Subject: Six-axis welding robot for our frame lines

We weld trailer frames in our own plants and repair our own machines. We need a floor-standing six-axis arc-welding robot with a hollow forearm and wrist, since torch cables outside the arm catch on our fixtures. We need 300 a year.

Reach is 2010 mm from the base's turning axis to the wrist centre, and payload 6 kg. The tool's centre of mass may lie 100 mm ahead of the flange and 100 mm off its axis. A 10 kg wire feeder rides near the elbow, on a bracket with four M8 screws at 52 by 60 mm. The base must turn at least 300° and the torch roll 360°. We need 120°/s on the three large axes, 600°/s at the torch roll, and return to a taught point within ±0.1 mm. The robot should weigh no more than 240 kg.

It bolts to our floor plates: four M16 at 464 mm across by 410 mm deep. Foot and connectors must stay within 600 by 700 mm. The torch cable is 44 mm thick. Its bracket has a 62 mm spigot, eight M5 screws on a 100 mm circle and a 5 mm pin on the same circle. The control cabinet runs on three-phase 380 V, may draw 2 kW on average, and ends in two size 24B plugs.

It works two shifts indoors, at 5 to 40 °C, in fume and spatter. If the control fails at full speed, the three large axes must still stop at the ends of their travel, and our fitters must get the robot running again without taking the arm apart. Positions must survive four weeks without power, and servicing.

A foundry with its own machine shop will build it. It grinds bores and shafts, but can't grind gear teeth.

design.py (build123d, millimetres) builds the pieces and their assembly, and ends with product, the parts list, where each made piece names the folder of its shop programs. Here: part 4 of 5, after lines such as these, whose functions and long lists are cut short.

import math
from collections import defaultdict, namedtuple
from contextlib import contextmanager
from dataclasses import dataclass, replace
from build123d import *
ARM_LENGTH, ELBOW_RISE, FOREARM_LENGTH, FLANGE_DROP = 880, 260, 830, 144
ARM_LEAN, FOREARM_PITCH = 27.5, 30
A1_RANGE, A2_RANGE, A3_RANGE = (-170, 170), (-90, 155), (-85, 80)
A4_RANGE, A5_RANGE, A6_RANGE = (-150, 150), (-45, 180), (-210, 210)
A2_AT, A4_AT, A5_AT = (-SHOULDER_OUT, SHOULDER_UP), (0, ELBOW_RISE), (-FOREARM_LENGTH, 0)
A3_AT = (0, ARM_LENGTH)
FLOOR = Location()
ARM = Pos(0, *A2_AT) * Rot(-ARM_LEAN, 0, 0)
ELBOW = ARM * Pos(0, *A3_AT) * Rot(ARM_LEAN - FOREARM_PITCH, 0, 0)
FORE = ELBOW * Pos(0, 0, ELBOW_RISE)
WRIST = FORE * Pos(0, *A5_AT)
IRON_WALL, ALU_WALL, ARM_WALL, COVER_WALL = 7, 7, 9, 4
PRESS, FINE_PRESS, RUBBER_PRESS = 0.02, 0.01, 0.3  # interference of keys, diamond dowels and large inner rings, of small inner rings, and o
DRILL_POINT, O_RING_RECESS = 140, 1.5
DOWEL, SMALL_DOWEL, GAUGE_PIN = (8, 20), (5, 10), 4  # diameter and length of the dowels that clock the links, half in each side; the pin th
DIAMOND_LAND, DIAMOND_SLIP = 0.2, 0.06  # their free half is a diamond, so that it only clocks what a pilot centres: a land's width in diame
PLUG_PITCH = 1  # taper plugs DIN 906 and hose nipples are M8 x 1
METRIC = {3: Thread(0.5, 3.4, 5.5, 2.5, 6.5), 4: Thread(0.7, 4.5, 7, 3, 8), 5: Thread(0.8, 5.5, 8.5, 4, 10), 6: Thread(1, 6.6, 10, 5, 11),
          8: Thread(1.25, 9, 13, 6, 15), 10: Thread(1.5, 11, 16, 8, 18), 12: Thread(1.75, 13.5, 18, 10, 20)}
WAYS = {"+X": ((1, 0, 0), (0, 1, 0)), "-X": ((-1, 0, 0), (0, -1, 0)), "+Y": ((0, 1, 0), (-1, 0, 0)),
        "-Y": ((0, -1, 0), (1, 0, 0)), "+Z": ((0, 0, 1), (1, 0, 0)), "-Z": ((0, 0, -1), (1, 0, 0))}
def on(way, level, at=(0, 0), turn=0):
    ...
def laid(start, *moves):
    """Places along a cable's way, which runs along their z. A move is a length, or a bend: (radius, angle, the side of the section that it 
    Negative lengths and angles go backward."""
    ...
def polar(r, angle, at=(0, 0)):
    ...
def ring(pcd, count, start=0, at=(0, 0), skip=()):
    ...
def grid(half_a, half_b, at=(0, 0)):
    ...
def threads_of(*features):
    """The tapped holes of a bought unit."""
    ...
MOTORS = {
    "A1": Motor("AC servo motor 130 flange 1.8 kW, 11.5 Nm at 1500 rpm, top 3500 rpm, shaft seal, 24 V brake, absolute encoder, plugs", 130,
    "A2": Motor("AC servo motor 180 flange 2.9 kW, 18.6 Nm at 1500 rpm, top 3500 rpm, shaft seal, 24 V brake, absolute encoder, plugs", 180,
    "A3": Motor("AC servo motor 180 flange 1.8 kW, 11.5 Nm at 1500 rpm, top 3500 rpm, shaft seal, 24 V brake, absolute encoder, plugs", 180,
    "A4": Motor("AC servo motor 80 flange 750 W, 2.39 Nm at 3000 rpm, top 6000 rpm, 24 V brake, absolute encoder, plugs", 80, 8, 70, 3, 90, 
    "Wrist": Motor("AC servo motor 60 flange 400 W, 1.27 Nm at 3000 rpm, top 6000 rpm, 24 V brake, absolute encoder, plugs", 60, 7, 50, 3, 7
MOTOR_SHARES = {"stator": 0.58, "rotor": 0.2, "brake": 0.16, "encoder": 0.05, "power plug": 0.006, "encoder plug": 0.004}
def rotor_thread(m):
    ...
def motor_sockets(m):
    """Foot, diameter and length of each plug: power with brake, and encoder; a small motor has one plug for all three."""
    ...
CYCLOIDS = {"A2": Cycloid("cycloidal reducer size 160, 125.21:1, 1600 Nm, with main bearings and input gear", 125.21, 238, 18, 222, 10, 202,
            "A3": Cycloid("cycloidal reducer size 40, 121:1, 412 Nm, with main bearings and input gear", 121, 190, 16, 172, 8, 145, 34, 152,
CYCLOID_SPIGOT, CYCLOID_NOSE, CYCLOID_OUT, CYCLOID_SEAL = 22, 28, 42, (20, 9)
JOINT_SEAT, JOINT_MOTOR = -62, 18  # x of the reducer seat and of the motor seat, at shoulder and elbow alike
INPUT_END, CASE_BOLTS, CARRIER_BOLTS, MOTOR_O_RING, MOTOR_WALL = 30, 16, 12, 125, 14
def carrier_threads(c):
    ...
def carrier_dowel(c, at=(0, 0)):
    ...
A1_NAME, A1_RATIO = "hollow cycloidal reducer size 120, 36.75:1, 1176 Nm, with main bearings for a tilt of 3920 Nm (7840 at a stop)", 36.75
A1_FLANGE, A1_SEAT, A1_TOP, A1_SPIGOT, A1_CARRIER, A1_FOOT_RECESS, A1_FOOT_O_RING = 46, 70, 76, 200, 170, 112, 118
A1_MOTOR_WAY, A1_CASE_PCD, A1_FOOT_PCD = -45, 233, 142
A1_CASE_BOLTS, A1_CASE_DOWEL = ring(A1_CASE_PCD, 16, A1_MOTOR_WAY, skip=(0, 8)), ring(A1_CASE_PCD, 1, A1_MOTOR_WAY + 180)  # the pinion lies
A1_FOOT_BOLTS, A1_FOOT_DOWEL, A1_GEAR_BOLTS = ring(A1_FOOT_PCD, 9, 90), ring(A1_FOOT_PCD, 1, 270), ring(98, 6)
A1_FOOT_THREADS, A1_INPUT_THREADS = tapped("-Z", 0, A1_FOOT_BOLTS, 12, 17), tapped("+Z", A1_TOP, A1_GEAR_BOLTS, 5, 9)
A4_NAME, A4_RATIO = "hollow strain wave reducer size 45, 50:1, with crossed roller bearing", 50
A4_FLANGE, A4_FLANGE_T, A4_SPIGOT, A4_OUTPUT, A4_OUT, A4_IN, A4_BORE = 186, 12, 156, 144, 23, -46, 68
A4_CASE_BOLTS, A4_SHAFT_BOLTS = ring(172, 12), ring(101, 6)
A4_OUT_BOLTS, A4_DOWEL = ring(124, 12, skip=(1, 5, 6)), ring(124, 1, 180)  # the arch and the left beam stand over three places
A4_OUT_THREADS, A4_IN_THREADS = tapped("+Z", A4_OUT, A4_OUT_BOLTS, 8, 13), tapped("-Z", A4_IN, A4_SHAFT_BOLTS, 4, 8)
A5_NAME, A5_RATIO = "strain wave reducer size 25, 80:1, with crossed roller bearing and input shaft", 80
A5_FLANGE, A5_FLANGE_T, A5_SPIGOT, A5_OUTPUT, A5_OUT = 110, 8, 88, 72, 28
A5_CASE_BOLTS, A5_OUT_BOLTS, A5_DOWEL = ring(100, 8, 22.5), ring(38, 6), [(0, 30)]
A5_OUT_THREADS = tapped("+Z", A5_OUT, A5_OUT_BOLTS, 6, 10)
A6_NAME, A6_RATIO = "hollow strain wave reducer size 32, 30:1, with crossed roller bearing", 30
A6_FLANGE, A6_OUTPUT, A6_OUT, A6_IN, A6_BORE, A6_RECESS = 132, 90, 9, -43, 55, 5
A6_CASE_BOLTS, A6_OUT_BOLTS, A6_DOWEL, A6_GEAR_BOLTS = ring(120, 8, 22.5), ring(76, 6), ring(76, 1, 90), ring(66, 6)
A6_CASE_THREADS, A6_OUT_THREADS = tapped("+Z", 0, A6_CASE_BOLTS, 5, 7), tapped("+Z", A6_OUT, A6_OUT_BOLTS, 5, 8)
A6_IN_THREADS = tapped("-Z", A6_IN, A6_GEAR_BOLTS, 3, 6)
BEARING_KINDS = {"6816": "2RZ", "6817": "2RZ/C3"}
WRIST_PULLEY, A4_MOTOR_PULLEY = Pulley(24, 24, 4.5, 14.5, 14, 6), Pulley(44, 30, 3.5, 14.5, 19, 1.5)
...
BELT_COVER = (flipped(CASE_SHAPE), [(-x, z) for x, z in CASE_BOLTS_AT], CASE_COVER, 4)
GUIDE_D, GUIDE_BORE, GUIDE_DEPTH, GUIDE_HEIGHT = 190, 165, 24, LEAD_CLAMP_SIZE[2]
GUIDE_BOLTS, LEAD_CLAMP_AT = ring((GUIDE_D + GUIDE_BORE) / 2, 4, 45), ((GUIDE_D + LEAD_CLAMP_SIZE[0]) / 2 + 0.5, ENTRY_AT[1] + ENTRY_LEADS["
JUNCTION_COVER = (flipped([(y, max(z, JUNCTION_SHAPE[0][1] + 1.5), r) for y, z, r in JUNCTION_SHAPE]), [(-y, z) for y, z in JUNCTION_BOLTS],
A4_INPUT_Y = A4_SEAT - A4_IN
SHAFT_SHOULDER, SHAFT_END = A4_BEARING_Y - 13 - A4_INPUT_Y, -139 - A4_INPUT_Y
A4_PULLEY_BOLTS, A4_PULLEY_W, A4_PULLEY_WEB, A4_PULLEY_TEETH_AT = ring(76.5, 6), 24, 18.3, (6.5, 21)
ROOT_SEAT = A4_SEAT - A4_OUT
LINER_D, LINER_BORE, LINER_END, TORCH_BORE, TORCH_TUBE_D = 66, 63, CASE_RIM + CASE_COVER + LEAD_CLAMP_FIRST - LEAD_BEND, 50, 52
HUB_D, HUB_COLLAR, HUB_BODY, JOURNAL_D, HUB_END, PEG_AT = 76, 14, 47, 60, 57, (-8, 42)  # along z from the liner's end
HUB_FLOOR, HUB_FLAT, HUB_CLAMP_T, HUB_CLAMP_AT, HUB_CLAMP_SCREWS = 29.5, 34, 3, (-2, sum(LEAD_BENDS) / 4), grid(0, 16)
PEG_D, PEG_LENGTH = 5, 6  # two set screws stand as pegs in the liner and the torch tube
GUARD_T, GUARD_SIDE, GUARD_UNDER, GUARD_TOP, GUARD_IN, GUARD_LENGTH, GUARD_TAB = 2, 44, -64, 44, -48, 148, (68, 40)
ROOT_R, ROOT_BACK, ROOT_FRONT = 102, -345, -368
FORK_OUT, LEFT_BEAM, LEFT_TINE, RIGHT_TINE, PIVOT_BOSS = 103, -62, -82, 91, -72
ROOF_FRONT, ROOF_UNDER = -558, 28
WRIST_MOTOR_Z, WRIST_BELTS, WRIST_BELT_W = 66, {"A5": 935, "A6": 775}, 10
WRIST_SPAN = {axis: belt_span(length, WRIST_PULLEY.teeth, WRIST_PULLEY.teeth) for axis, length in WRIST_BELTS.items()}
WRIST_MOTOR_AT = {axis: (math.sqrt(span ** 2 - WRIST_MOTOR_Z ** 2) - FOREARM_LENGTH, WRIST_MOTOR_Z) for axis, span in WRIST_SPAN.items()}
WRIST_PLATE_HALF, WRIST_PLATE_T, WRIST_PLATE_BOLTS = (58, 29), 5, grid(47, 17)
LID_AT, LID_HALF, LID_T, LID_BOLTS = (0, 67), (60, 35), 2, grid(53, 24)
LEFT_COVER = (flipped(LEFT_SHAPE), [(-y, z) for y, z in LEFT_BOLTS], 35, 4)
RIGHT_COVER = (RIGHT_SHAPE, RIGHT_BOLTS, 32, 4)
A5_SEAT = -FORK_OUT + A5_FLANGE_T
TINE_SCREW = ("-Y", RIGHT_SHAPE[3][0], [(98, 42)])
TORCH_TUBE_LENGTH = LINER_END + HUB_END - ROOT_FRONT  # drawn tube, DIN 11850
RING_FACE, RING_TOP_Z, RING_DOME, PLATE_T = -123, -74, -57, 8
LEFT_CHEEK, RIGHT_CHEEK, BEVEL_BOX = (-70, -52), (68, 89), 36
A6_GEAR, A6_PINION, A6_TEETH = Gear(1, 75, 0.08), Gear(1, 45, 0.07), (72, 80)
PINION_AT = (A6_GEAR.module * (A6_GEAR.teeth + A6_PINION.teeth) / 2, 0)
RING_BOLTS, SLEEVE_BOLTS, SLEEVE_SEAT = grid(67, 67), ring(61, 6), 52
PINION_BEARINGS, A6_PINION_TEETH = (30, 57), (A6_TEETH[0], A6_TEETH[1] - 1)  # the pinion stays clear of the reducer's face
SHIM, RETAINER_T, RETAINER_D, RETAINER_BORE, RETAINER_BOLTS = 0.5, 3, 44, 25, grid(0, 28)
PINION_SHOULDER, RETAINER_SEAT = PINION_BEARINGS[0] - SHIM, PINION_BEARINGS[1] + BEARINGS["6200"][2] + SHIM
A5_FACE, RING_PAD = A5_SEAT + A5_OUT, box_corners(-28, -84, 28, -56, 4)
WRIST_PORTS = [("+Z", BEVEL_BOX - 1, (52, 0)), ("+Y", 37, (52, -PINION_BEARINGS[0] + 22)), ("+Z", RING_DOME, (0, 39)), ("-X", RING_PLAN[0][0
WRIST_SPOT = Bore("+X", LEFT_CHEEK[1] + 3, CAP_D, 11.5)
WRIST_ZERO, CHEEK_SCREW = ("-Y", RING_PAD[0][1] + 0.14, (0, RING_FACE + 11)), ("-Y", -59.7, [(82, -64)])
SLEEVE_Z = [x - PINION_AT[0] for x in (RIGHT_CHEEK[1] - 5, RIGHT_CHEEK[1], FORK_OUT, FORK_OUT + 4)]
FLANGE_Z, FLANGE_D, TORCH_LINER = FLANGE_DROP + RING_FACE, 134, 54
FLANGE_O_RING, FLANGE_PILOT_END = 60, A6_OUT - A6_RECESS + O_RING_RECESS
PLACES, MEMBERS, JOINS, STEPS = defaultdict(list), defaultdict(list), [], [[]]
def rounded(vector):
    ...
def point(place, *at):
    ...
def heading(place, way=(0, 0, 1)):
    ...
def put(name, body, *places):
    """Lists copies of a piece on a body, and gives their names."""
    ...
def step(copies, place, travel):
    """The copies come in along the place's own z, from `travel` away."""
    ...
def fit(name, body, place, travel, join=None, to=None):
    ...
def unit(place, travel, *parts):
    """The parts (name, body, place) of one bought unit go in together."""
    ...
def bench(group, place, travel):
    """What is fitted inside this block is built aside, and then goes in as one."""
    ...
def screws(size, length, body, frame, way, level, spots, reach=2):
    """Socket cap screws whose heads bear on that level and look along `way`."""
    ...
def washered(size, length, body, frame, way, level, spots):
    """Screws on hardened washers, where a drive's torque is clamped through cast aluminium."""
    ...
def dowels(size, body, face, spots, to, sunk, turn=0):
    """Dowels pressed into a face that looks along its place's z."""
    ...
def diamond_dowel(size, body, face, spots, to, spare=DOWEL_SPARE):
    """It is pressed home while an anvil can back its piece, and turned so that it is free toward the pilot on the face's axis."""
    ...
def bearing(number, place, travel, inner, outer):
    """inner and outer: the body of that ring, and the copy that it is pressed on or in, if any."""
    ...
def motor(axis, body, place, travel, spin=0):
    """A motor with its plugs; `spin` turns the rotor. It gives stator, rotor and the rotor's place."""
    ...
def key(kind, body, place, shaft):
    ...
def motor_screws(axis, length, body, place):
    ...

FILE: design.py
def hang_pulley(name, p, m, washer, body, place):
    """A pulley on a keyed shaft end, held by a washer and an end screw."""
    floor = m.shoulder + p.hub_length + p.width - p.recess
    pulley = fit(name, body, place * Pos(0, 0, m.shoulder), 30)
    fit(washer, body, place * Pos(0, 0, floor), 12)
    screws(5, 12, body, place, "+Z", floor + END_WASHER_T, [(0, 0)])
    return pulley


def belt(name, body, place):
    """An endless belt is slipped over its pulleys while the motor's plate is slack, and tensioned in the plate's slots; it is listed as wound"""
    copy = put(name, body, place)
    STEPS[-1].append({"put": copy, "in_place": "wound"})
    return copy[0]


def stop_block(name, body, place, seat, pins, bolts):
    dowels(STOP_DOWEL, body, place, pins, seat, STOP_DOWEL[1] - STOP_DOWEL_IN)
    block = fit(name, body, place, 40)
    screws(10, 35, body, place, "+Z", STOP_SIZE[2] - STOP_SUNK, bolts)
    return block


def buffer_block(axis, body, place, seat):
    block = stop_block("Buffer block", body, place, seat, BUFFER_DOWELS, BUFFER_SCREWS)
    for socket in (place * on("-X", -BUFFER_HALF[0], at) for at in BUFFERS_AT):
        fit(f"{axis} crush tube", body, socket, CRUSH_SUNK + 2, "glue", block)
        fit("Buffer", body, socket * Pos(0, 0, CRUSH_TUBES[axis][1]), BUFFER_STUD + 2)


def screwed_on(name, body, place, size, length, level, spots, travel=40):
    copy = fit(name, body, place, travel)
    screws(size, length, body, place, "+Z", level, spots)
    return copy


def switch(body, place):
    screwed_on("Reference switch", body, place, 4, 20, SWITCH_FOOT, SWITCH_SCREWS)


def zero_plate(body, place):
    screwed_on("Zero plate", body, place, 3, 6, ZERO_T, ZERO_SCREWS, 10)


def trunk_clamp(body, place):
    screwed_on("Trunk clamp", body, place, 6, 70, CLAMP_SIZE[2], CLAMP_SCREWS)


def conduit_end(body, socket):
    screwed_on("Conduit socket", body, socket * Pos(0, -SOCKET_SEAT), 6, 25, 13, SOCKET_BLOCK_SCREWS)


def grease_plugs(body, frame, ports, kind="Grease plug"):
    for way, level, at in ports:
        fit(kind, body, frame * on(way, level, at), 10)


def cycloid(axis, body, frame, at, carrier_place, length):
    """The reducer of A2 or A3 on the left face of its hub."""
    c, place = CYCLOIDS[axis], frame * on("-X", JOINT_SEAT, at)
    fit(f"O-ring {c.spigot}x2", body, place * Pos(0, 0, -O_RING_SET), 10)
    with bench(f"{axis} reducer", place, 90):
        case, carrier = unit(place, 100, (f"{axis} reducer case", body, place), (f"{axis} reducer carrier", "lower arm", carrier_place))
        fit(f"Oil seal {c.carrier}x{c.carrier + CYCLOID_SEAL[0]}x{CYCLOID_SEAL[1]}", body, place * Pos(0, 0, CYCLOID_NOSE - CYCLOID_SEAL[1]), 30, "press", case)
    screws(c.bolt, length, body, place, "+Z", c.flange_t, ring(c.pcd, CASE_BOLTS))
    fit(f"O-ring {c.o_ring}x2", "lower arm", place * Pos(0, 0, CYCLOID_OUT - O_RING_SET), 10)
    UNITS[axis] = [f"{axis} reducer input gear-1", carrier if axis == "A2" else case]


def main_drive(axis, body, frame, at, arm_at):
    """Carrier screws, motor and covers of A2 or A3; the input gear is screwed to the motor's shaft first."""
    c, place = CYCLOIDS[axis], frame * on("-X", JOINT_MOTOR, at)
    washered(c.out_bolt, 40, "lower arm", ARM, "-X", ARM_POCKET, ring(c.out_pcd, CARRIER_BOLTS, 90, arm_at))
    fit(f"O-ring {MOTOR_O_RING}x2", body, place * Pos(0, 0, O_RING_SET), -10)
    with bench(f"{axis} motor", place, -130):
        _, rotor, _ = motor(axis, body, place, 100)
        key(axis, f"{axis} rotor", place, rotor)
        screwed_on(f"{axis} reducer input gear", f"{axis} rotor", frame * on("-X", JOINT_SEAT, at), 8, 70, INPUT_END, [(0, 0)], 60)
    motor_screws(axis, 35, body, place)
    screwed_on("Hub cover", "lower arm", ARM * on("-X", ARM_OUT, arm_at), 5, 12, HUB_COVER_T, HUB_COVER_BOLTS)
    ROTOR_AT[axis] = place


MOTOR_OF = {"A1": "A1", "A2": "A2", "A3": "A3", "A4": "A4", "A5": "Wrist", "A6": "Wrist"}
DRIVEN_BY, UNITS, ROTOR_AT = {}, {}, {}
O_RING_SET, END_WASHER_T = O_RING_RECESS / 2, 1.5

# Base and A1
BASE = fit("Base", "base", FLOOR, 300)
A1_PLACE = Pos(0, 0, DECK)
diamond_dowel(DOWEL, "base", A1_PLACE, A1_FOOT_DOWEL, BASE)
fit(f"O-ring {TUBE_D + 4}x2", "base", A1_PLACE * Pos(0, 0, -O_RING_SET), 80)
CABLE_TUBE = screwed_on("Cable tube", "base", A1_PLACE, 5, 16, TUBE_FLANGE, TUBE_BOLTS, 80)
fit("Hose nipple", "base", on("-Z", DECK_UNDER, GREASE_DRAIN), 10)
STEPS[-1].append({"put": put("Hose nipple", "base", on("+X", OUTLET_WALL[1], GREASE_OUTLET)), "path": [[70, 0, 0], [0, 80, 0]]})  # through the duct's window
grease_plugs("base", FLOOR, [("-X", OUTLET_WALL[0], GREASE_OUTLET)], "Flush plug")
trunk_clamp("base", on("+Y", HANGER_FACE, (HANGER_X, LOOP_LEVEL), 90))
A1_INPUT = A1_PLACE * Rot(0, 0, A1_MOTOR_WAY)
CENTRE_PLACE, POST_PLACE = A1_INPUT * Pos(0, 0, A1_TOP), on("-Z", TURRET_SEAT, POST_AT)
with bench("turret", FLOOR, 160):
    TURRET = fit("Turret", "turret", FLOOR, 100)
    zero_plate("turret", on(*TURRET_ZERO))
    fit("O-ring 200x2", "turret", Pos(0, 0, TURRET_SEAT + O_RING_SET), -10)
    with bench("A1 reducer", A1_PLACE, -60):
        A1_CASE, _, A1_SLEEVE = unit(A1_PLACE, 100, ("A1 reducer case", "turret", A1_PLACE), ("A1 reducer carrier", "base", A1_PLACE), ("A1 reducer input", "A1 input", A1_INPUT))
        fit("Oil seal 170x190x9", "turret", on("-Z", DECK + 17), 30, "press", A1_CASE)
        fit(f"O-ring {A1_FOOT_O_RING}x2", "base", A1_PLACE * Pos(0, 0, O_RING_SET), -10)
        diamond_dowel(DOWEL, "turret", on("+Z", TURRET_SEAT), A1_CASE_DOWEL, A1_CASE, spare=0)
        CENTRE = screwed_on("Centre gear", "A1 input", CENTRE_PLACE, 5, 20, GEAR_FACE[1] - 5, A1_GEAR_BOLTS, 80)
        bearing("6816", CENTRE_PLACE * Pos(0, 0, CENTRE_BEARING), 50, ("A1 input", CENTRE), ("turret", None))
    screws(10, 45, "turret", A1_PLACE, "-Z", A1_FLANGE, A1_CASE_BOLTS)
UNITS["A1"] = [A1_SLEEVE, A1_CASE]
screws(12, 45, "base", FLOOR, "-Z", DECK_UNDER + SCREW_SEAT, A1_FOOT_BOLTS)
fit("Oil seal 68x85x8", "turret", Pos(0, 0, TUBE_BOSS - 8), 30, "press", TURRET)
fit("Tube bush", "base", Pos(0, 0, TUBE_TOP), 20, "press", CABLE_TUBE)
trunk_clamp("turret", TURRET_CLAMP)
grease_plugs("turret", FLOOR, [("+Z", DOME_TOP, A1_INLET), *TURRET_PORTS])
ROTOR_AT["A1"] = on("-Z", A1_MOTOR_SEAT, A1_MOTOR_AT, -A1_MOTOR_WAY)
fit("O-ring 110x2", "turret", ROTOR_AT["A1"] * Pos(0, 0, O_RING_SET), -10)
with bench("A1 motor", ROTOR_AT["A1"], -80):
    _, A1_ROTOR, A1_SHAFT = motor("A1", "turret", ROTOR_AT["A1"], 100, 180 / A1_PINION.teeth)
    key("A1", "A1 rotor", A1_SHAFT, A1_ROTOR)
    PINION = fit("A1 pinion", "A1 rotor", A1_SHAFT, 60)
    screwed_on("End washer 6.4x30x3", "A1 rotor", A1_SHAFT * Pos(0, 0, PINION_FLOOR), 6, 16, 3, [(0, 0)])
motor_screws("A1", 25, "turret", ROTOR_AT["A1"])
conduit_end("turret", TURRET_SOCKET)
fit("Lifting bracket", "turret", BRACKET, 30)
screws(10, 20, "turret", BRACKET, "+Y", BRACKET_T, BRACKET_BOLTS)
with bench("stop post", POST_PLACE, -POST_SUNK - POST_OUT - 10):
    STOP_POST = fit("Stop post", "turret", POST_PLACE, -40)
    fit("Stop sleeve", "turret", POST_PLACE * Pos(0, 0, POST_OUT - SLEEVE_H), 40, "press", STOP_POST)
screws(5, 16, "turret", POST_PLACE, "-Z", POST_HOLES.level, POST_BOLTS)
A1_SWITCH = on("+Z", A1_SWITCH_SEAT, polar(A1_SWITCH_R, A1_DOG_WAY), A1_DOG_WAY + 180)
switch("base", A1_SWITCH)
fit("Grommet 3x7", "base", on("+Z", DUCT_TOP, A1_SWITCH_HOLE), 12, "snap", BASE)
screwed_on("Washer M5", "base", on("+Y", DUCT_FACE, BASE_EARTH_AT), 5, 8, 1, [(0, 0)])

# Connector box
BOX_PLACE = on("+Y", DUCT_FACE, BOX_AT)
PANEL_PLACE = BOX_PLACE * Pos(0, 0, BOX_DEPTH)
PANEL_INSIDE = PANEL_PLACE * on("-Z", 0)
screwed_on("Connector box", "base", BOX_PLACE, 6, 25, BOX_FLANGE, BOX_BOLTS)
with bench("connector plate", PANEL_PLACE, 50):
    fit("Connector plate", "base", PANEL_PLACE, 50)
    for duty, spot in zip(("Signal", "Power"), SOCKETS_AT):
        screwed_on(f"{duty} socket", "base", PANEL_PLACE * Pos(*spot, PANEL_T), 4, 10, 5, grid(*SOCKET_SCREWS))
    screwed_on("Washer M5", "base", PANEL_INSIDE * Pos(*EARTH_AT), 5, 6, 1, [(0, 0)])
screws(4, 12, "base", PANEL_PLACE, "+Z", PANEL_T, PANEL_BOLTS)

# A2 and the lower arm
cycloid("A2", "turret", FLOOR, A2_AT, ARM * on("-X", JOINT_SEAT), 35)
for stop in A2_STOPS:
    buffer_block("A2", "turret", stop, TURRET)

with bench("lower arm", on("-X", 0), 60):
    LOWER_ARM = fit("Lower arm", "lower arm", ARM, 100)
    for reducer, hub_at in ARM_HUBS:
        diamond_dowel(DOWEL, "lower arm", ARM * on("+X", ARM_SEAT, hub_at), carrier_dowel(reducer), LOWER_ARM)
    for seat in ARM_BLOCKS:
        stop_block("Stop block", "lower arm", ARM * seat, LOWER_ARM, STOP_DOWELS, STOP_SCREWS)
    screws(5, 8, "lower arm", ARM, "+X", ARM_IN, ARM_SCREWS)
    grease_plugs("lower arm", ARM, ARM_PORTS)
    zero_plate("lower arm", ARM * ARM_ZERO)
    for spot in CORE_HOLES:
        fit("Cover cap 50x3", "lower arm", ARM * on("-X", ARM_OUT + CAP_T, spot), 10, "press", LOWER_ARM)
    for seat in ARM_SWITCHES:
        switch("lower arm", ARM * seat)
    for spot in ARM_LEAD_HOLES:
        for way, level in (("+X", ARM_IN), ("-X", ARM_OUT)):
            fit("Grommet 3x9", "lower arm", ARM * on(way, level, spot), 12, "snap", LOWER_ARM)
main_drive("A2", "turret", FLOOR, A2_AT, (0, 0))
SADDLE_PLACE = ARM * on("-X", ARM_OUT, SADDLE_AT)
screwed_on("Conduit holder", "lower arm", SADDLE_PLACE, 4, 16, HOLDER_FOOT, HOLDER_SCREWS)
screwed_on("Saddle", "lower arm", SADDLE_PLACE, 6, 65, SADDLE_SIZE[2] - SADDLE_SUNK, SADDLE_BOLTS, 70)

# Elbow, with A3 and A4
A4_PLACE, A4_SHAFT_PLACE = ELBOW * on("-Y", A4_SEAT, A4_AT), ELBOW * on("+Y", A4_INPUT_Y, A4_AT)
ROTOR_AT["A4"] = ELBOW * on("+Y", CASE_FLOOR, A4_MOTOR_AT)
with bench("elbow", on("+X", 0), 80):
    ELBOW_HOUSING = fit("Elbow", "elbow", ELBOW, 100)
    cycloid("A3", "elbow", ELBOW, (0, 0), ARM * on("-X", JOINT_SEAT, A3_AT), 30)
    for stop in A3_STOPS:
        buffer_block("A3", "elbow", ELBOW * stop, ELBOW_HOUSING)
    grease_plugs("elbow", ELBOW, ELBOW_PORTS)
main_drive("A3", "elbow", ELBOW, (0, 0), A3_AT)
with bench("A4 reducer", A4_PLACE, 220):
    _, A4_SPLINE, A4_GENERATOR = unit(A4_PLACE, 100, ("A4 reducer case", "elbow", A4_PLACE), ("A4 reducer output", "forearm", A4_PLACE), ("A4 reducer input", "A4 input", A4_PLACE))
    A4_SHAFT = screwed_on("A4 shaft", "A4 input", A4_SHAFT_PLACE, 4, 12, 6, A4_SHAFT_BOLTS)
UNITS["A4"] = [A4_GENERATOR, A4_SPLINE]
screws(6, 25, "elbow", A4_PLACE, "+Z", A4_FLANGE_T, A4_CASE_BOLTS)
fit("Oil seal 170x190x8", "elbow", ELBOW * on("-Y", BARREL_FRONT + 9, A4_AT), 30, "press", ELBOW_HOUSING)
bearing("6817", A4_SHAFT_PLACE * Pos(0, 0, SHAFT_SHOULDER), 60, ("A4 input", A4_SHAFT), ("elbow", None))
A4_PULLEY = screwed_on("A4 pulley", "A4 input", ELBOW * on("+Y", A4_BEARING_Y, A4_AT), 4, 16, A4_PULLEY_W, A4_PULLEY_BOLTS)
screwed_on("A4 motor plate", "elbow", ROTOR_AT["A4"], 6, 14, A4_PLATE_T, A4_PLATE_BOLTS, 60)
with bench("A4 motor", ROTOR_AT["A4"], -60):
    _, A4_ROTOR, _ = motor("A4", "elbow", ROTOR_AT["A4"], 100)
    key("A4", "A4 rotor", ROTOR_AT["A4"], A4_ROTOR)
motor_screws("A4", 14, "elbow", ROTOR_AT["A4"])
A4_DRIVER = hang_pulley("A4 motor pulley", A4_MOTOR_PULLEY, MOTORS["A4"], "End washer 5.3x25x1.5", "A4 rotor", ROTOR_AT["A4"])
BELTS = {"A4": (A4_DRIVER, A4_PULLEY, belt("A4 belt", "elbow", ELBOW * on("-Y", A4_BELT_Y, A4_AT)))}
GUARD_PLACE = ELBOW * Pos(A4_MOTOR_AT[0], CASE_FRONT, ELBOW_RISE)
step(put("Motor guard", "elbow", GUARD_PLACE), GUARD_PLACE * on("+X", 0), 120)
screws(5, 10, "elbow", GUARD_PLACE, "-Y", -GUARD_T, GUARD_BOLTS)
screwed_on("Port cover", "elbow", ELBOW * on("+X", PORT_FACE, COLUMN_PORT_AT), 4, 10, PORT_COVER_T, PORT_BOLTS)
conduit_end("elbow", ELBOW * on("-Z", JUNCTION_SHAPE[0][1], ELBOW_CONDUIT_AT))
BLOCK_PLACE = ELBOW * on("-X", JUNCTION_FLOOR, ELBOW_BLOCK_AT)
unit(BLOCK_PLACE, 110, ("Plug block", "elbow", BLOCK_PLACE), *((plug, "elbow", BLOCK_PLACE * on("-X", BLOCK_PLAN[0], at)) for plug, at in BLOCK_SOCKETS.values()))
screws(4, 12, "elbow", BLOCK_PLACE, "+Z", BLOCK_FOOT, BLOCK_SCREWS)
screwed_on("Entry frame", "elbow", ELBOW * on("+Y", JUNCTION_SHAPE[1][0], ENTRY_AT), 4, 25, ENTRY_SIZE[2], ENTRY_SCREWS)
screwed_on("Junction cover", "elbow", ELBOW * on("-X", JUNCTION_FACE), 5, 20, JUNCTION_COVER_T, JUNCTION_COVER[1])

# Forearm
with bench("forearm", FORE * on("-Y", 0), 260):
    FOREARM = fit("Forearm", "forearm", FORE, 100)
    diamond_dowel(DOWEL, "forearm", FORE * on("+Y", ROOT_SEAT), [(-x, z) for x, z in A4_DOWEL], FOREARM)
    fit("A4 liner", "forearm", FORE * on("+Y", ROOT_SEAT), 20, "glue", FOREARM)
    fit("Seal sleeve", "forearm", FORE * on("+Y", ROOT_BACK), 260, "glue", FOREARM)
    screws(4, 6, "forearm", FORE, *TINE_SCREW)
washered(8, 45, "forearm", FORE, "-Y", ROOT_FRONT, A4_OUT_BOLTS)
HUB_PLACE, GUIDE_PLACE = FORE * on("+Y", LINER_END), ELBOW * on("+Y", CASE_RIM + CASE_COVER, A4_AT)
fit("Lead hub", "forearm", HUB_PLACE, 30)
fit("Torch tube", "forearm", FORE * on("+Y", ROOT_FRONT), TORCH_TUBE_LENGTH + 10)
for bore, level in zip((LINER_BORE, TORCH_BORE), PEG_AT):
    fit("Set screw M5x6", "forearm", HUB_PLACE * on("-Y", -bore / 2 - 0.1 - PEG_LENGTH, (0, level)), 16)
screwed_on("Hub clamp", "forearm", HUB_PLACE * on("-X", -HUB_FLAT, HUB_CLAMP_AT), 4, 10, HUB_CLAMP_T, HUB_CLAMP_SCREWS, 10)
screwed_on("Belt cover", "elbow", ELBOW * on("+Y", CASE_RIM), 4, 35, CASE_COVER, BELT_COVER[1], 80)
screwed_on("Lead clamp", "elbow", GUIDE_PLACE * Pos(*LEAD_CLAMP_AT), 4, 40, GUIDE_HEIGHT, LEAD_CLAMP_SCREWS)
screwed_on("Guide ring", "elbow", GUIDE_PLACE, 4, 40, GUIDE_HEIGHT, GUIDE_BOLTS, 50)

# Wrist, with A5
with bench("wrist housing", WRIST * on("-Y", 0), 200):
    WRIST_HOUSING = fit("Wrist housing", "wrist", WRIST, 100)
    diamond_dowel(SMALL_DOWEL, "wrist", WRIST * on("-X", A5_FACE), A5_DOWEL, WRIST_HOUSING)
    grease_plugs("wrist", WRIST, WRIST_PORTS, "Flush plug")
    zero_plate("wrist", WRIST * on(*WRIST_ZERO))
    screws(4, 6, "wrist", WRIST, *CHEEK_SCREW)
A5_PLACE, A5_SHAFT = WRIST * on("+X", A5_SEAT), WRIST * on("-X", -FORK_OUT)
_, A5_SPLINE, A5_GENERATOR = unit(A5_PLACE, -50, ("A5 reducer case", "forearm", A5_PLACE), ("A5 reducer output", "wrist", A5_PLACE), ("A5 reducer input", "A5 input", A5_SHAFT))
UNITS["A5"] = [A5_GENERATOR, A5_SPLINE]
screws(4, 16, "forearm", A5_PLACE, "-Z", -A5_FLANGE_T, A5_CASE_BOLTS)
screws(6, 16, "wrist", WRIST, "+X", WRIST_SPOT.level - WRIST_SPOT.depth, A5_OUT_BOLTS)
fit("Cover cap 50x3", "wrist", WRIST * on("+X", WRIST_SPOT.level - WRIST_SPOT.depth + 6.2), 160, "press", WRIST_HOUSING)
fit("Sealing cap 52x7", "wrist", WRIST * on("+X", BEVEL_BOX - 2), 90, "press", WRIST_HOUSING)

# A6
PINION_PLACE, CROSS_PLACE, A6_PLACE = WRIST * on("-Z", 0, PINION_AT), WRIST * on("+X", PINION_AT[0]), WRIST * on("-Z", RING_FACE)
CROSS_SHAFT_PLACE = CROSS_PLACE * Rot(0, 0, 180 / MITRE.teeth)


def mitre_gear(body, place):
    gear = fit("Mitre gear", body, place, -20)
    fit("Spring pin", body, place * on("+X", -MITRE_HUB / 2, (0, MITRE_PIN)), 20, "press", gear)
    return gear


fit("Oil seal 54x66x6", "wrist", WRIST * Pos(0, 0, RING_FACE + 56), -70, "press", WRIST_HOUSING)
with bench("pinion shaft", PINION_PLACE, 130):
    PINION_SHAFT = fit("Pinion shaft", "A6 pinion", PINION_PLACE, 100)
    fit("Bearing retainer", "wrist", PINION_PLACE * Pos(0, 0, RETAINER_SEAT), -70)
    fit("Shim 22x30x0.5", "wrist", PINION_PLACE * Pos(0, 0, RETAINER_SEAT - SHIM), -70)
    bearing("6200", PINION_PLACE * Pos(0, 0, PINION_BEARINGS[1]), -60, ("A6 pinion", PINION_SHAFT), ("wrist", None))
    fit("Pinion spacer", "A6 pinion", PINION_PLACE, -60)
    fit("Bearing spacer", "wrist", PINION_PLACE * Pos(0, 0, PINION_BEARINGS[0] + 9), -60)
    bearing("6200", PINION_PLACE * Pos(0, 0, PINION_BEARINGS[0]), -40, ("A6 pinion", PINION_SHAFT), ("wrist", None))
    fit("Shim 22x30x0.5", "wrist", PINION_PLACE * Pos(0, 0, PINION_SHOULDER), -30)
    fit("Mitre collar", "A6 pinion", PINION_PLACE, -30)
    UPRIGHT_MITRE = mitre_gear("A6 pinion", PINION_PLACE)
screws(4, 12, "wrist", PINION_PLACE, "+Z", RETAINER_SEAT + RETAINER_T, RETAINER_BOLTS)
with bench("A6 reducer", A6_PLACE, 70):
    _, A6_SPLINE, A6_GENERATOR = unit(A6_PLACE, 100, ("A6 reducer case", "wrist", A6_PLACE), ("A6 reducer output", "flange", A6_PLACE), ("A6 reducer input", "A6 input", A6_PLACE))
    A6_WHEEL = fit("A6 gear", "A6 input", WRIST * on("-Z", 0), -20)
    screws(3, 12, "A6 input", WRIST * on("-Z", 0), "-Z", A6_TEETH[0], A6_GEAR_BOLTS)
    A6_PLATE = screwed_on("Flange plate", "wrist", A6_PLACE, 5, 10, PLATE_T - 5, A6_CASE_BOLTS)
    fit("Oil seal 90x104x6", "wrist", A6_PLACE * Pos(0, 0, PLATE_T - 6), 20, "press", A6_PLATE)
UNITS["A6"] = [A6_GENERATOR, A6_SPLINE]
screws(6, 20, "wrist", A6_PLACE, "+Z", PLATE_T, RING_BOLTS)
fit(f"O-ring {FLANGE_O_RING}x2", "flange", A6_PLACE * Pos(0, 0, FLANGE_PILOT_END - O_RING_SET), 10)
with bench("tool flange", A6_PLACE, 100):
    TOOL_FLANGE = fit("Tool flange", "flange", A6_PLACE, 50)
    diamond_dowel(SMALL_DOWEL, "flange", A6_PLACE * on("-Z", A6_OUT), [(x, -y) for x, y in A6_DOWEL], TOOL_FLANGE)
    fit("Torch liner", "flange", A6_PLACE, -20, "glue", TOOL_FLANGE)
screws(5, 14, "flange", A6_PLACE, "+Z", FLANGE_Z - 5, A6_OUT_BOLTS)
with bench("cross shaft", CROSS_PLACE, 60):
    CROSS_SHAFT = fit("Cross shaft", "A6 cross shaft", CROSS_SHAFT_PLACE, 60)
    fit("Shim 15x19x0.5", "A6 cross shaft", CROSS_PLACE * Pos(0, 0, SLEEVE_Z[0] - SHIM), 40)
    bearing("6902", CROSS_PLACE * Pos(0, 0, SLEEVE_Z[0]), 40, ("A6 cross shaft", CROSS_SHAFT), ("wrist", None))
    fit("Inner spacer", "A6 cross shaft", CROSS_PLACE, 40)
    PIVOT_SLEEVE = fit("Pivot sleeve", "wrist", CROSS_PLACE, 50)
    bearing("6814", WRIST * on("+X", FORK_OUT - 10), -40, ("wrist", PIVOT_SLEEVE), ("forearm", None))
    bearing("6902", CROSS_PLACE * Pos(0, 0, SLEEVE_Z[3] - 7), 30, ("A6 cross shaft", CROSS_SHAFT), ("wrist", None))
    CROSS_MITRE = mitre_gear("A6 cross shaft", CROSS_SHAFT_PLACE)
screws(4, 25, "wrist", CROSS_PLACE, "+Z", SLEEVE_Z[3] - 4, SLEEVE_BOLTS)

# Wrist motors and belts, A5 on the left and A6 on the right
for wrist_axis, side, body, shaft, place in (("A5", -1, "A5 input", A5_GENERATOR, A5_SHAFT), ("A6", 1, "A6 cross shaft", CROSS_SHAFT, CROSS_SHAFT_PLACE * Pos(0, 0, SLEEVE_Z[2]))):
    seat = ROTOR_AT[wrist_axis] = FORE * on("+X" if side > 0 else "-X", side * FORK_OUT, WRIST_MOTOR_AT[wrist_axis])
    key("Wrist", body, place, shaft)
    driven = hang_pulley("Wrist pulley", WRIST_PULLEY, MOTORS["Wrist"], "End washer 5.3x21x1.5", body, place)
    with bench(f"{wrist_axis} motor", seat, 150):
        _, wrist_rotor, _ = motor(wrist_axis, "forearm", seat, 100)
        key("Wrist", f"{wrist_axis} rotor", seat, wrist_rotor)
        fit("Wrist motor plate", "forearm", seat, 30)
        motor_screws(wrist_axis, 12, "forearm", seat)
        driver = hang_pulley("Wrist motor pulley", WRIST_PULLEY, MOTORS["Wrist"], "End washer 5.3x21x1.5", f"{wrist_axis} rotor", seat)
    screws(5, 16, "forearm", seat, "+Z", WRIST_PLATE_T, WRIST_PLATE_BOLTS)
    belt_x = side * (FORK_OUT + MOTORS["Wrist"].shoulder + WRIST_PULLEY.hub_length + WRIST_PULLEY.width / 2)
    slope = math.degrees(math.asin(WRIST_MOTOR_Z / WRIST_SPAN[wrist_axis]))
    BELTS[wrist_axis] = (driver, driven, belt(f"{wrist_axis} belt", "forearm", FORE * on("+X", belt_x, A5_AT, slope)))
screwed_on("Left cover", "forearm", FORE * on("-X", -FORK_OUT), 4, 45, LEFT_COVER[2], LEFT_COVER[1])
screwed_on("Right cover", "forearm", FORE * on("+X", FORK_OUT), 4, 40, RIGHT_COVER[2] - COVER_WALL, RIGHT_COVER[1])
screwed_on("Arch lid", "forearm", FORE * on("-Y", ROOF_FRONT, LID_AT), 4, 10, LID_T, LID_BOLTS, 20)

# ================================================================ Parts list
WHITE, IRON, CAST_ALU, SHEET, ALLOY = "white paint", "ductile iron", "aluminium A356", "mild steel S235", "case-hardening steel 16MnCr5"
MADE = {"Base": (IRON, WHITE), "Turret": (CAST_ALU, WHITE), "Lower arm": (CAST_ALU, WHITE), "Elbow": (CAST_ALU, WHITE), "Forearm": (CAST_ALU, WHITE),
        "Wrist housing": (CAST_ALU, WHITE), "Connector box": (CAST_ALU, WHITE), "Belt cover": (CAST_ALU, WHITE), "Junction cover": (CAST_ALU, WHITE),
        "Left cover": (CAST_ALU, WHITE), "Right cover": (CAST_ALU, WHITE), "Connector plate": (SHEET, WHITE), "Hub cover": ("aluminium 5052-H32", WHITE),
        "Port cover": ("aluminium 5052-H32", WHITE), "Arch lid": ("aluminium 5052-H32", WHITE), "Lifting bracket": (SHEET, "#ffb400 paint"),
        "Motor guard": ("structural steel S355", "black paint"),
        "A4 motor plate": (SHEET, "zinc steel"), "Wrist motor plate": (SHEET, "zinc steel"), "Flange plate": ("aluminium 6061-T6", "aluminium"),
        "Saddle": (CAST_ALU, WHITE), "Conduit socket": ("aluminium 6061-T6", WHITE), "Stop block": ("aluminium 7075-T6", WHITE), "Stop post": ("steel C45", "blackened steel"),
        "Cable tube": ("steel C45", "blackened steel"), "Centre gear": (ALLOY, "steel"), "A1 pinion": (ALLOY, "steel"), "Pinion shaft": (ALLOY, "steel"),
        "A6 gear": (ALLOY, "steel"), "Cross shaft": ("alloy steel 42CrMo4", "steel"), "Pivot sleeve": ("steel C45", "steel"), "Bearing spacer": ("steel C45", "steel"),
        "Tool flange": ("stainless steel 303", "stainless steel"), "Torch liner": ("stainless steel 304", "stainless steel"), "A4 shaft": ("aluminium 7075-T6", "aluminium"),
        "A4 pulley": ("aluminium 6061-T6", "aluminium"), "Wrist pulley": ("aluminium 6061-T6", "aluminium"), "A4 liner": ("aluminium 6061-T6", "aluminium"),
        "Guide ring": ("acetal (POM)", "white plastic"), "Tube bush": ("acetal (POM)", "black plastic"), "Inner spacer": ("steel C45", "steel"),
        "Seal sleeve": ("alloy steel 42CrMo4", "steel"), "Torch tube": ("stainless steel 304", "stainless steel"), "Lead hub": ("aluminium 6061-T6", "aluminium"),
        "Hub clamp": ("aluminium 5052-H32", "aluminium"), "Bearing retainer": (SHEET, "steel"), "Pinion spacer": ("steel C45", "steel"), "Mitre collar": ("steel C45", "steel"),
        "Buffer block": ("aluminium 7075-T6", WHITE), "A2 crush tube": ("aluminium 6061-T4", "aluminium"), "A3 crush tube": ("aluminium 6061-T4", "aluminium"),
        "Zero plate": ("stainless steel 304", "stainless steel")}


def bought(name, material, finish, grams=None, threads=()):
    return {"bought": name, "material": material, "finish": finish} | ({"grams": round(grams, 1)} if grams else {}) | ({"threads": list(threads)} if threads else {})


def stud(d, length, fine=0):
    return [{"male": True, "d": d, "pitch": fine or METRIC[d].pitch, "from": [0, 0, 0], "to": [0, 0, -length]}]

def parts_list():
    pieces = {name: {"folder": name.lower().replace(" ", "_"), "material": material, "finish": finish} for name, (material, finish) in MADE.items()}
    for kind, m in MOTORS.items():
        for part, share in MOTOR_SHARES.items():
            pieces[f"{kind} motor {part}"] = bought(f"{m.name}, encoder counting turns without a battery, keyed shaft {m.shaft} x {m.reach} to order", "steel", "steel" if part == "rotor" or (kind, part) == ("A3", "encoder plug") else "black paint", 1000 * m.kg * share, threads_of(rotor_thread(m)) if part == "rotor" else ())
    reducers = {"A1": (f"{A1_NAME}, flanges to order: spigot {A1_SPIGOT}, case on {A1_CASE_PCD}, carrier on {A1_FOOT_PCD}",
                       {"case": (10.2, None), "carrier": (7.2, A1_FOOT_THREADS), "input": (2.1, A1_INPUT_THREADS)}),
                "A4": (A4_NAME, {"case": (2.2, None), "output": (1.8, A4_OUT_THREADS), "input": (0.9, A4_IN_THREADS)}),
                "A5": (A5_NAME, {"case": (0.7, None), "output": (0.45, A5_OUT_THREADS), "input": (0.2, rotor_thread(MOTORS["Wrist"]))}),
                "A6": (A6_NAME, {"case": (1.1, A6_CASE_THREADS), "output": (0.6, A6_OUT_THREADS), "input": (0.25, A6_IN_THREADS)})}
    reducers |= {axis: (f"{c.name}, flanges to order: spigot {c.spigot}, case on {c.pcd}, carrier on {c.out_pcd}",
                        {"case": (0.38 * c.kg, None), "carrier": (0.62 * c.kg, carrier_threads(c)), "input gear": (0.55, None)}) for axis, c in CYCLOIDS.items()}
    for axis, (name, parts) in reducers.items():
        pieces |= {f"{axis} reducer {part}": bought(name, "steel", WHITE if part == "case" and axis in CYCLOIDS else "steel", 1000 * kg, threads_of(holes)) for part, (kg, holes) in parts.items()}
    for name in PLACES:
        size = name.split()[-1]
        if name.startswith("Screw"):
            pieces[name] = {"bought": f"ISO4762 {size}", "finish": "blackened steel" if size.startswith(("M10", "M12")) else "zinc steel"}
        elif name.startswith("Bearing") and name not in MADE:
            number = name.split()[1]
            pieces[name] = bought(f"sealed ball bearing {number}-{BEARING_KINDS.get(number, '2RS')}", "bearing steel 100Cr6", "steel")
        elif name in ("Dowel {}x{}".format(*pin) for pin in (DOWEL, SMALL_DOWEL)):
            pieces[name] = bought(f"diamond dowel pin {size}, hardened: one half round and {PRESS} over size, the other {DIAMOND_SLIP} under size and relieved to two lands", "steel", "steel")
        elif name.startswith(("Dowel", "Washer")):
            pieces[name] = {"bought": f"{'ISO2338' if name[0] == 'D' else 'ISO7089'} {size}"}  # washers of 300 HV
        elif name.startswith("O-ring"):
            pieces[name] = {"bought": f"ORING {size}", "material": "rubber NBR"}
        elif name.startswith(("Oil seal", "Sealing cap", "Grommet")):
            pieces[name] = bought({"O": f"radial shaft seal DIN 3760 {size}", "S": f"gearbox sealing cap {size}", "G": f"cable grommet, bore x wall {size}"}[name[0]], "rubber NBR", "black rubber")
        elif name.startswith("Shim"):
            pieces[name] = bought(f"shim ring {size}, chosen from a set in steps of 0.05", "spring steel", "steel")
        elif name.startswith(("Key", "End washer")):
            pieces[name] = bought(f"parallel key DIN 6885 A {size}" if name[0] == "K" else f"shaft end washer {size}", "steel C45", "steel")
    pieces |= {f"{axis} belt": bought(f"timing belt HTD {length}-5M-{A4_BELT_W if axis == 'A4' else WRIST_BELT_W}", "rubber CR", "black rubber") for axis, length in (WRIST_BELTS | {"A4": A4_BELT}).items()}
    pieces |= {"A4 motor pulley": bought("flanged timing pulley HTD 44-5M-10, bore 19 with keyway", "aluminium 6061-T6", "aluminium"),
               "Wrist motor pulley": bought("flanged timing pulley HTD 24-5M-10, bore 14 with keyway", "aluminium 6061-T6", "aluminium"),
               "Mitre gear": bought("hardened mitre gear, module 1.25, 20 teeth, bore 8", "steel C45", "steel"),
               "Spring pin": bought("spring pin ISO 8752 2.5x16", "spring steel", "blackened steel"),
               "Set screw M5x6": {"bought": "ISO4026 M5x6"},
               "Cover cap 50x3": bought("press-in cover cap 50x3", "TPE", "white plastic"),
               "Stop sleeve": bought("polyurethane buffer sleeve 27x36x32", "TPU", "black rubber"),
               "Buffer": bought("polyurethane buffer 25x15 with M6 stud", "TPU", "light grey plastic", 16, stud(6, BUFFER_STUD)),
               "Grease plug": bought("screw plug M8 with sealing face", "steel", "zinc steel", None, stud(8, 8)),
               "Flush plug": bought("taper screw plug DIN 906 M8x1", "steel", "zinc steel", None, stud(8, 8, PLUG_PITCH)),
               "Hose nipple": bought("hose nipple M8x1 for grease hose 8", "brass C360", "brass", None, stud(8, 8, PLUG_PITCH)),
               "Trunk clamp": bought("clamp DIN 3015 group 5, two shells with a rubber liner for a cable bundle of 40", "PP", "black plastic"),
               "Conduit holder": bought("hinged holder for corrugated conduit 46, with gripping rib", "PA6", "black plastic"),
               "Entry frame": bought("split cable entry frame 60x104, IP54, with slit inserts", "PA6-GF30", "black plastic"),
               "Reference switch": bought("inductive proximity switch 24 V, 8 mm on all metals, block 40x26x26 with turning head", "PBT-GF30", "light grey plastic", 60),
               "Power socket": bought("heavy-duty bulkhead socket, size 24B, keyed, 500 V, 10 contacts of 70 A and 20 of 16 A, earth first", "aluminium A380", "grey paint", 380),
               "Signal socket": bought("heavy-duty bulkhead socket, size 24B, keyed, 250 V, 108 contacts of 10 A", "aluminium A380", "grey paint", 340),
               **{name: bought("harness plug block with six M23 and two M16 sockets and their keyed plugs, IP67, 630 V", material, finish, grams)
                  for name, material, finish, grams in (("Plug block", "PA6-GF30", "black plastic", 320), ("Harness plug", "zinc", "zinc steel", 80), ("Wrist lead plug", "zinc", "zinc steel", 25))},
               "Lead clamp": bought("stacking cable clamp in two halves, for four leads of 5", "PA6", "white plastic")}
    return {name: pieces[name] for name in PLACES}


# ================================================================ Joints and drives
def hinge(name, on_body, moves, place, limits=None, posed=0):
    """A hinge about the place's own z; `posed` is where the axis stands as drawn."""
    joint = {"name": name, "type": "hinge", "on": on_body, "moves": moves, "at": point(place), "axis": heading(place)}
    return joint | ({"range": [end - posed for end in limits]} if limits else {})


A2_PLACE, A3_PLACE, A2_POSED, A3_POSED = ARM * on("+X", JOINT_SEAT), ELBOW * on("-X", JOINT_SEAT), -ARM_LEAN, FOREARM_PITCH - ARM_LEAN
JOINTS = [hinge("A1", "base", "turret", A1_PLACE, A1_RANGE), hinge("A2", "turret", "lower arm", A2_PLACE, A2_RANGE, A2_POSED),
          hinge("A3", "lower arm", "elbow", A3_PLACE, A3_RANGE, A3_POSED), hinge("A4", "elbow", "forearm", A4_PLACE, A4_RANGE),
          hinge("A5", "forearm", "wrist", A5_SHAFT, A5_RANGE), hinge("A6", "wrist", "flange", A6_PLACE, A6_RANGE)]
JOINTS += [hinge(body, carrier, body, place) for body, carrier, place in (
    ("A1 input", "turret", CENTRE_PLACE), ("A1 rotor", "turret", ROTOR_AT["A1"]), ("A2 rotor", "turret", ROTOR_AT["A2"]), ("A3 rotor", "elbow", ROTOR_AT["A3"]),
    ("A4 input", "elbow", A4_SHAFT_PLACE), ("A4 rotor", "elbow", ROTOR_AT["A4"]), ("A5 input", "forearm", A5_SHAFT), ("A5 rotor", "forearm", ROTOR_AT["A5"]),
    ("A6 input", "wrist", A6_PLACE), ("A6 pinion", "wrist", PINION_PLACE), ("A6 cross shaft", "wrist", CROSS_PLACE), ("A6 rotor", "forearm", ROTOR_AT["A6"]))]
COUPLES = [{"follows": follower, "drive": axis, "ratio": ratio, "between": UNITS[axis], "unit": True} for follower, axis, ratio in (
    ("A1 input", "A1", A1_RATIO), ("A2 rotor", "A2", -CYCLOIDS["A2"].ratio), ("A3 rotor", "A3", -CYCLOIDS["A3"].ratio),
    ("A4 input", "A4", A4_RATIO), ("A5 input", "A5", -A5_RATIO), ("A6 input", "A6", -A6_RATIO))]
COUPLES += [{"follows": "A1 rotor", "drive": "A1 input", "ratio": CENTRE_GEAR.teeth / A1_PINION.teeth, "between": [PINION, CENTRE]},
            {"follows": "A6 pinion", "drive": "A6 input", "ratio": -A6_GEAR.teeth / A6_PINION.teeth, "between": [PINION_SHAFT, A6_WHEEL]},
            {"follows": "A6 cross shaft", "drive": "A6 pinion", "ratio": -1, "between": [CROSS_MITRE, UPRIGHT_MITRE]}]
# The cross shaft lies in A5, so that the A6 motor also turns one turn with each of A5's to keep the flange still; "with" says so, the couple can't
COUPLES += [{"follows": f"{axis} rotor", "drive": driven, "between": list(BELTS[axis][:2]), "belt": BELTS[axis][2]}
            for axis, driven in (("A4", "A4 input"), ("A5", "A5 input"), ("A6", "A6 cross shaft"))]
# Rated and peak N m lie within both the reducer's rating and what the motor gives through it; then degrees a second. A cycloidal unit passes 80%.
# A strain wave unit passes 85% of what its drag leaves; the drag takes 2 of 3.6 N m at A4's input, 0.3 of 1.27 at A5's, and 1.3 of 2.1 at A6's
RATINGS = {"A1": (980, 2450, 150), "A2": (1600, 3600, 150), "A3": (412, 1029, 150), "A4": (66, 200, 460), "A5": (35, 105, 400), "A6": (19, 55, 700)}
DRIVES = [{"joint": axis, "by": DRIVEN_BY[axis], "rated": rated, "peak": peak, "speed": speed, "brake": True} | ({"with": "A5"} if axis == "A6" else {})
          for axis, (rated, peak, speed) in RATINGS.items()]


# ================================================================ Cables
def cable(d, *runs, finish="black rubber"):
    """Each run is a body, its frame, and points in that frame; a point may carry the cable's direction, and a place gives both."""
    stations = []
    for body, frame, *points in runs:
        for p in points:
            at, way = (point(p), heading(p)) if isinstance(p, Location) else (point(frame, *p[:3]), heading(frame, WAYS[p[3]][0]) if p[3:] else None)
            stations.append([body, at, way])
    for before, station, after in zip(stations, stations[1:], stations[2:]):
        here = Vector(station[1])
        back, on_to = here - Vector(before[1]), Vector(after[1]) - here
        station[2] = station[2] or rounded((back.normalized() * on_to.length + on_to.normalized() * back.length).normalized())
    return {"d": d, "finish": finish, "through": stations}


def plug_end(axis, which=0):
    foot, _, length = motor_sockets(MOTORS[MOTOR_OF[axis]])[which]
    return ROTOR_AT[axis] * foot * Pos(0, 0, length)


def backward(places):
    return [place * Rot(180, 0, 0) for place in reversed(places)]


def into_block(lead, across=0):
    """Where a lead runs into its plug on the elbow's block."""
    plug, at = BLOCK_SOCKETS[lead]
    return BLOCK_PLACE * on("+X", BLOCK_PLAN[0] - BLOCK_PLUGS[plug][1], at) * Pos(0, across)


def through_entry(lead):
    (x, z), wall = ENTRY_LEADS[lead][0], JUNCTION_SHAPE[1][0]
    return [(ENTRY_AT[0] - x, y, ENTRY_AT[1] + z, "-Y") for y in (wall + ENTRY_SIZE[2], wall)]


def trunk(lead, *beyond):
    """From a rear socket round the service loop to the base's clamp; then, twisting, round the loop, up the tube in A1 and over the arch to the turret's clamp."""
    d, at = TRUNK[lead]
    bundled = lambda way: [place * Rot(0, 0, LOOP_WAY) * Pos(*at) for place in way]
    power = "power" in lead
    lift = BOX_AT[1] + SOCKETS_AT[power][1] - LOOP_LEVEL + (-6 if power else 10)  # the bundle parts for the two sockets
    rise = Vector(0, 0, lift / (SOCKET_BACK - LOOP_END[1]))
    service = [Plane(place.position + rise * (middle.position.Y - LOOP_END[1]), z_dir=Vector(heading(place)) + rise * heading(place)[1]).location
               for middle, place in zip(SERVICE_LOOP[:-1], bundled(SERVICE_LOOP))]
    return cable(d, ("base", FLOOR, *service, *bundled(TRUNK_LOOP)), ("turret", FLOOR, *bundled(TRUNK_ARCH), *beyond))


def wrist_lead(k):
    """From its motor along the arch and down the slot, back beside the torch tube, round the hub's window and the coil, and out to the junction box."""
    axis, pair, bend = ("A6", "A5")[k // 2], (k % 2 - 0.5) * LEAD_PITCH, LEAD_BENDS[k]
    gap_r, coil_r, level = (LINER_BORE + TORCH_TUBE_D) / 4, (GUIDE_BORE - WRIST_LEAD_D) / 2, LEAD_CLAMP_FIRST + k * LEAD_PITCH
    window = [HUB_PLACE * Rot(0, 0, 90 + math.degrees((HUB_CLAMP_AT[1] - across) / gap_r)) * Pos(gap_r, 0, along) * Rot(-angle, 0, 0)
              for angle in (0, 45, 90) for across, along in [polar(bend, angle)]]
    x, _, z = point(FORE.inverse() * window[0])
    slope = laid(FORE * on("-Y", ROOT_BACK + 2.5, (x, z)), (LEAD_BEND, 35, 90), 15, (bend, 90, 0))
    (plug_x, plug_y, plug_z), (_, *lane) = point(FORE.inverse() * plug_end(axis)), point(FORE.inverse() * slope[-1])
    if axis == "A5":
        in_arch = [(plug_x, plug_y + pair, plug_z, "+X"), (plug_x + 20 - pair, (plug_y + lane[0]) / 2, plug_z - 3), (plug_x, *lane, "-X")]
    else:
        between = sum(y for y, _ in WRIST_MOTOR_AT.values()) / 2 + pair
        in_arch = [(plug_x, plug_y - pair, plug_z, "-X"), (plug_x - 20 - pair, plug_y + 20, plug_z, "+Y"), (plug_x, between, plug_z, "+X"),
                   (-plug_x, between, plug_z, "+X"), (84 - pair, -424, 58), (-plug_x, *lane, "-X")]
    coil = [GUIDE_PLACE * Rot(0, 0, 252 + 58 * n) * on("+Y", 0, (47 + (coil_r - 47) * (n / 14) ** 1.3, level)) for n in range(15)]
    entry = through_entry(f"wrist {k}")
    straight = (GUIDE_D / 2 - 1, -entry[0][0] - (CASE_RIM + CASE_COVER + level - entry[0][1]))
    return cable(WRIST_LEAD_D, ("forearm", FORE, *in_arch, *backward(slope), *window),
                 ("forearm", HUB_PLACE, *((-(HUB_FLOOR + HUB_FLAT) / 2, y, bend, "-Y") for y in (0, -24)), *coil[:7]),
                 ("elbow", GUIDE_PLACE, *coil[7:], *((x, LEAD_CLAMP_AT[1], level, "+X") for x in straight)), ("elbow", ELBOW, *entry, into_block(axis, pair)))


def gland(place):
    return place * on("-X", -SWITCH_SIZE[0] / 2 - SWITCH_GLAND, (0, SWITCH_SIZE[2] / 2))


def arm_switch_lead(k, side):
    """Through the lower arm and along its outer face to the saddle, where it joins the conduit."""
    (y, z), saddle_end = ARM_LEAD_HOLES[k], SADDLE_AT[1] + side * SADDLE_SIZE[1] / 2
    return cable(LEAD_D, ("lower arm", ARM, gland(ARM * ARM_SWITCHES[k]), (ARM_IN + 3, y, z, "-X"), (ARM_OUT - 3, y, z, "-X"),
                          (ARM_OUT - 13, y, z - side * 12, "-Z" if side > 0 else "+Z"), (ARM_OUT - 5, SADDLE_AT[0] + 16, saddle_end, "-Z" if side > 0 else "+Z")))


SOCKET_BACK, SOCKET_IN = DUCT_FACE + BOX_DEPTH + PANEL_T - SOCKET_DEPTH, SOCKET_DEPTH - PANEL_T
ELBOW_SOCKET_MOUTH = JUNCTION_SHAPE[0][1] - SOCKET_BLOCK[2]
# Behind the base's clamp the trunk makes a service loop, which lets the connector plate be drawn 200 out and turned, to reach its sockets
SERVICE_RUN, SERVICE_R = 120, 62
SERVICE_BEND = SOCKET_BACK - LOOP_END[1] - 2 * SERVICE_R
TRUNK_LOOP = laid(Pos(0, 0, LOOP_LEVEL + LOOP_DROP), (LOOP_DROP, -90, LOOP_WAY), (LOOP_R, -LOOP_WAY, LOOP_WAY - 90), -CLAMP_SIZE[1], -SERVICE_RUN)[::-1]
SERVICE_LOOP = laid(TRUNK_LOOP[0], (SERVICE_R, -180, LOOP_WAY + 90), SERVICE_BEND - SOCKETS_AT[0][0] - TRUNK_LOOP[0].position.X, (SERVICE_BEND, -90, LOOP_WAY - 90))[::-1]

# The cabinet (three-phase 380 V, 2 kVA) holds the breaker, the fuses, the drives and the two-channel stop circuit, which cuts the drives and the brake rail.
# Rails: motor power, 200 V from six drives (rated and peak: A1 and A3 17 and 42 A, A2 24 and 56 A, A4 4.5 and 14 A, A5 and A6 2.5 and 8 A),
#   and brakes, 24 V 5 A from the cabinet's brake relays, by the upper socket; encoders, 5 V 1.2 A from the drives, and switches, 24 V 0.1 A, by the lower socket.
#   The drives are of the make that reads these encoders, which need no backup.
# A1, A2: drives 1 and 2, then a power lead (4 x 2.5 and 4 x 4 mm2) with the brake pair and an encoder lead each, unbroken from the sockets to the motors' plugs.
# A3 to A6: drives 3 to 6, the arm's power and signal leads, unbroken through the conduit to the plug block in the junction box.
#   The power lead ends in two M23 plugs of nine poles, one for A3 and A5 and one for A4 and A6: the larger motor and earth on four contacts of 30 A,
#   the wrist motor and the two brakes' common pair on five of 7 A. From the block's other plugs go
#   A3's power and encoder leads, A4's hybrid lead, and for A5 and A6 a power lead with the brake pair (6 x 0.35 mm2) and an encoder lead each.
# Earth: from the power socket to a screw of its own on the plate and on the base; turret, elbow and forearm by their motors' earth cores and flanges.
# Reference switches: inputs by which the controller checks the encoders' counts, A1 and A3 at 0 and A2 at -83; A1's lead goes straight to the
#   lower socket, A2's and A3's join the conduit at the saddle.
# The trunk's six leads twist over the 1000 between its two clamps, 170 degrees a metre; their points and those of A4's coil are fixed to one link each
# The conduit is gripped under the saddle. Its two runs need 630 (A2 at 35) and 645 (A3 at 80) with bends of three diameters, and are cut to 660 each; their slack bows out behind the lower arm
CABLES = [
    *(trunk(lead, Pos(x + 11, -44, z) * Rot(0, 0, -13) * on("-Y", 0), (x, TURRET_CONDUIT_AT[1] + y, TURRET_CONDUIT_TOP + 6, "+Z"))
      for lead, x, y, z in (("arm power", CONDUIT_X + 7, 6, 317), ("arm signal", CONDUIT_X + 3, -10, 302))),
    trunk("A2 power", (-138, -40, 385, "+Z"), (-110, -24, 470), (20, 8, 560), (160, -72, 644), *backward([plug_end("A2")])),
    trunk("A2 encoder", (-126, -56, 380, "+Z"), (-112, -36, 490), (10, 22, 576), (130, -70, 662), (224, -124, 668), *backward([plug_end("A2", 1)])),
    trunk("A1 power", (-116, -38, 370, "+Z"), (-60, 10, 450), *backward([plug_end("A1")])),
    trunk("A1 encoder", (-112, -54, 370, "+Z"), (-96, -30, 450), (-40, 16, 500), *backward([plug_end("A1", 1)])),
    cable(CONDUIT_D, ("turret", FLOOR, (*TURRET_CONDUIT_AT, TURRET_CONDUIT_TOP + 6, "+Z"), (*TURRET_CONDUIT_AT, TURRET_CONDUIT_TOP + SOCKET_BLOCK[2], "+Z"), (-218, -64, 505), (-284, -70, 589)),
          ("lower arm", ARM, (-289, 100, 74), (-223, 26, 124), (-195, 4, 224), *((CONDUIT_X, SADDLE_AT[0], SADDLE_AT[1] + side * SADDLE_SIZE[1] / 2, "+Z") for side in (-1, 1)),
           (-198, 42, 570), (-208, 96, 667), (-202, 82, 779), (-194, -4, 846)),
          ("elbow", ELBOW, (CONDUIT_X, -99, 4), (*ELBOW_CONDUIT_AT, ELBOW_SOCKET_MOUTH, "+Z"), (*ELBOW_CONDUIT_AT, JUNCTION_SHAPE[0][1] - 6, "+Z"))),
    *(cable(d, ("elbow", ELBOW, *((ELBOW_CONDUIT_AT[0] + x, ELBOW_CONDUIT_AT[1] + y, z, "+Z") for z in (JUNCTION_SHAPE[0][1] - 6, top)), into_block(lead)))
      for lead, d, x, y, top in (("A3 and A5 supply", BRANCH_D, 7, -6, 136), ("A4 and A6 supply", BRANCH_D, 7, 6, 162), ("arm signal", TRUNK["arm signal"][0], -9, 0, 206))),
    cable(14, ("elbow", ELBOW, plug_end("A3"), (112, 182, -4), (20, 140, 96), (-70, 56, 158), *through_entry("A3 power"), into_block("A3 power"))),
    cable(18, ("elbow", ELBOW, plug_end("A3", 1), (205, 146, 130), (120, 104, 178), (20, 48, 166), (-110, 6, 196), *through_entry("A3 encoder"), into_block("A3 encoder"))),
    cable(18, ("elbow", ELBOW, plug_end("A4"), (146, -170, 132), (100, -98, 110), (20, -20, 140), (-80, -20, 206), *through_entry("A4"), into_block("A4"))),
    *(wrist_lead(k) for k in range(4)),
    arm_switch_lead(0, -1), arm_switch_lead(1, 1),
    cable(LEAD_D, ("base", FLOOR, gland(A1_SWITCH), (240, 268, 294), (212, 248, 280), (*A1_SWITCH_HOLE, DUCT_TOP + 6, "-Z"), (*A1_SWITCH_HOLE, DUCT_TOP - 14, "-Z"),
                   (196, 200, 110), (150, 226, 64), (40, 262, 60), (-30, SOCKET_BACK, BOX_AT[1] + SOCKETS_AT[0][1] - 10, "+Y"))),
    cable(8, ("base", FLOOR, (*GREASE_DRAIN, DECK_UNDER - NIPPLE_LENGTH, "-Z"), (GREASE_DRAIN[0], 26, 118, "+Y"), (GREASE_DRAIN[0], 110, 118, "+Y"), (-110, 200, 108), (OUTLET_WALL[1] + NIPPLE_LENGTH, *GREASE_OUTLET, "-X")), finish="white plastic"),  # grease hose
    cable(4, ("base", PANEL_INSIDE, (116, -SOCKETS_AT[1][1], SOCKET_IN, "+Z"), (127, -17, 32), (EARTH_AT[0], -4, 6, "-Z")), finish="green plastic"),
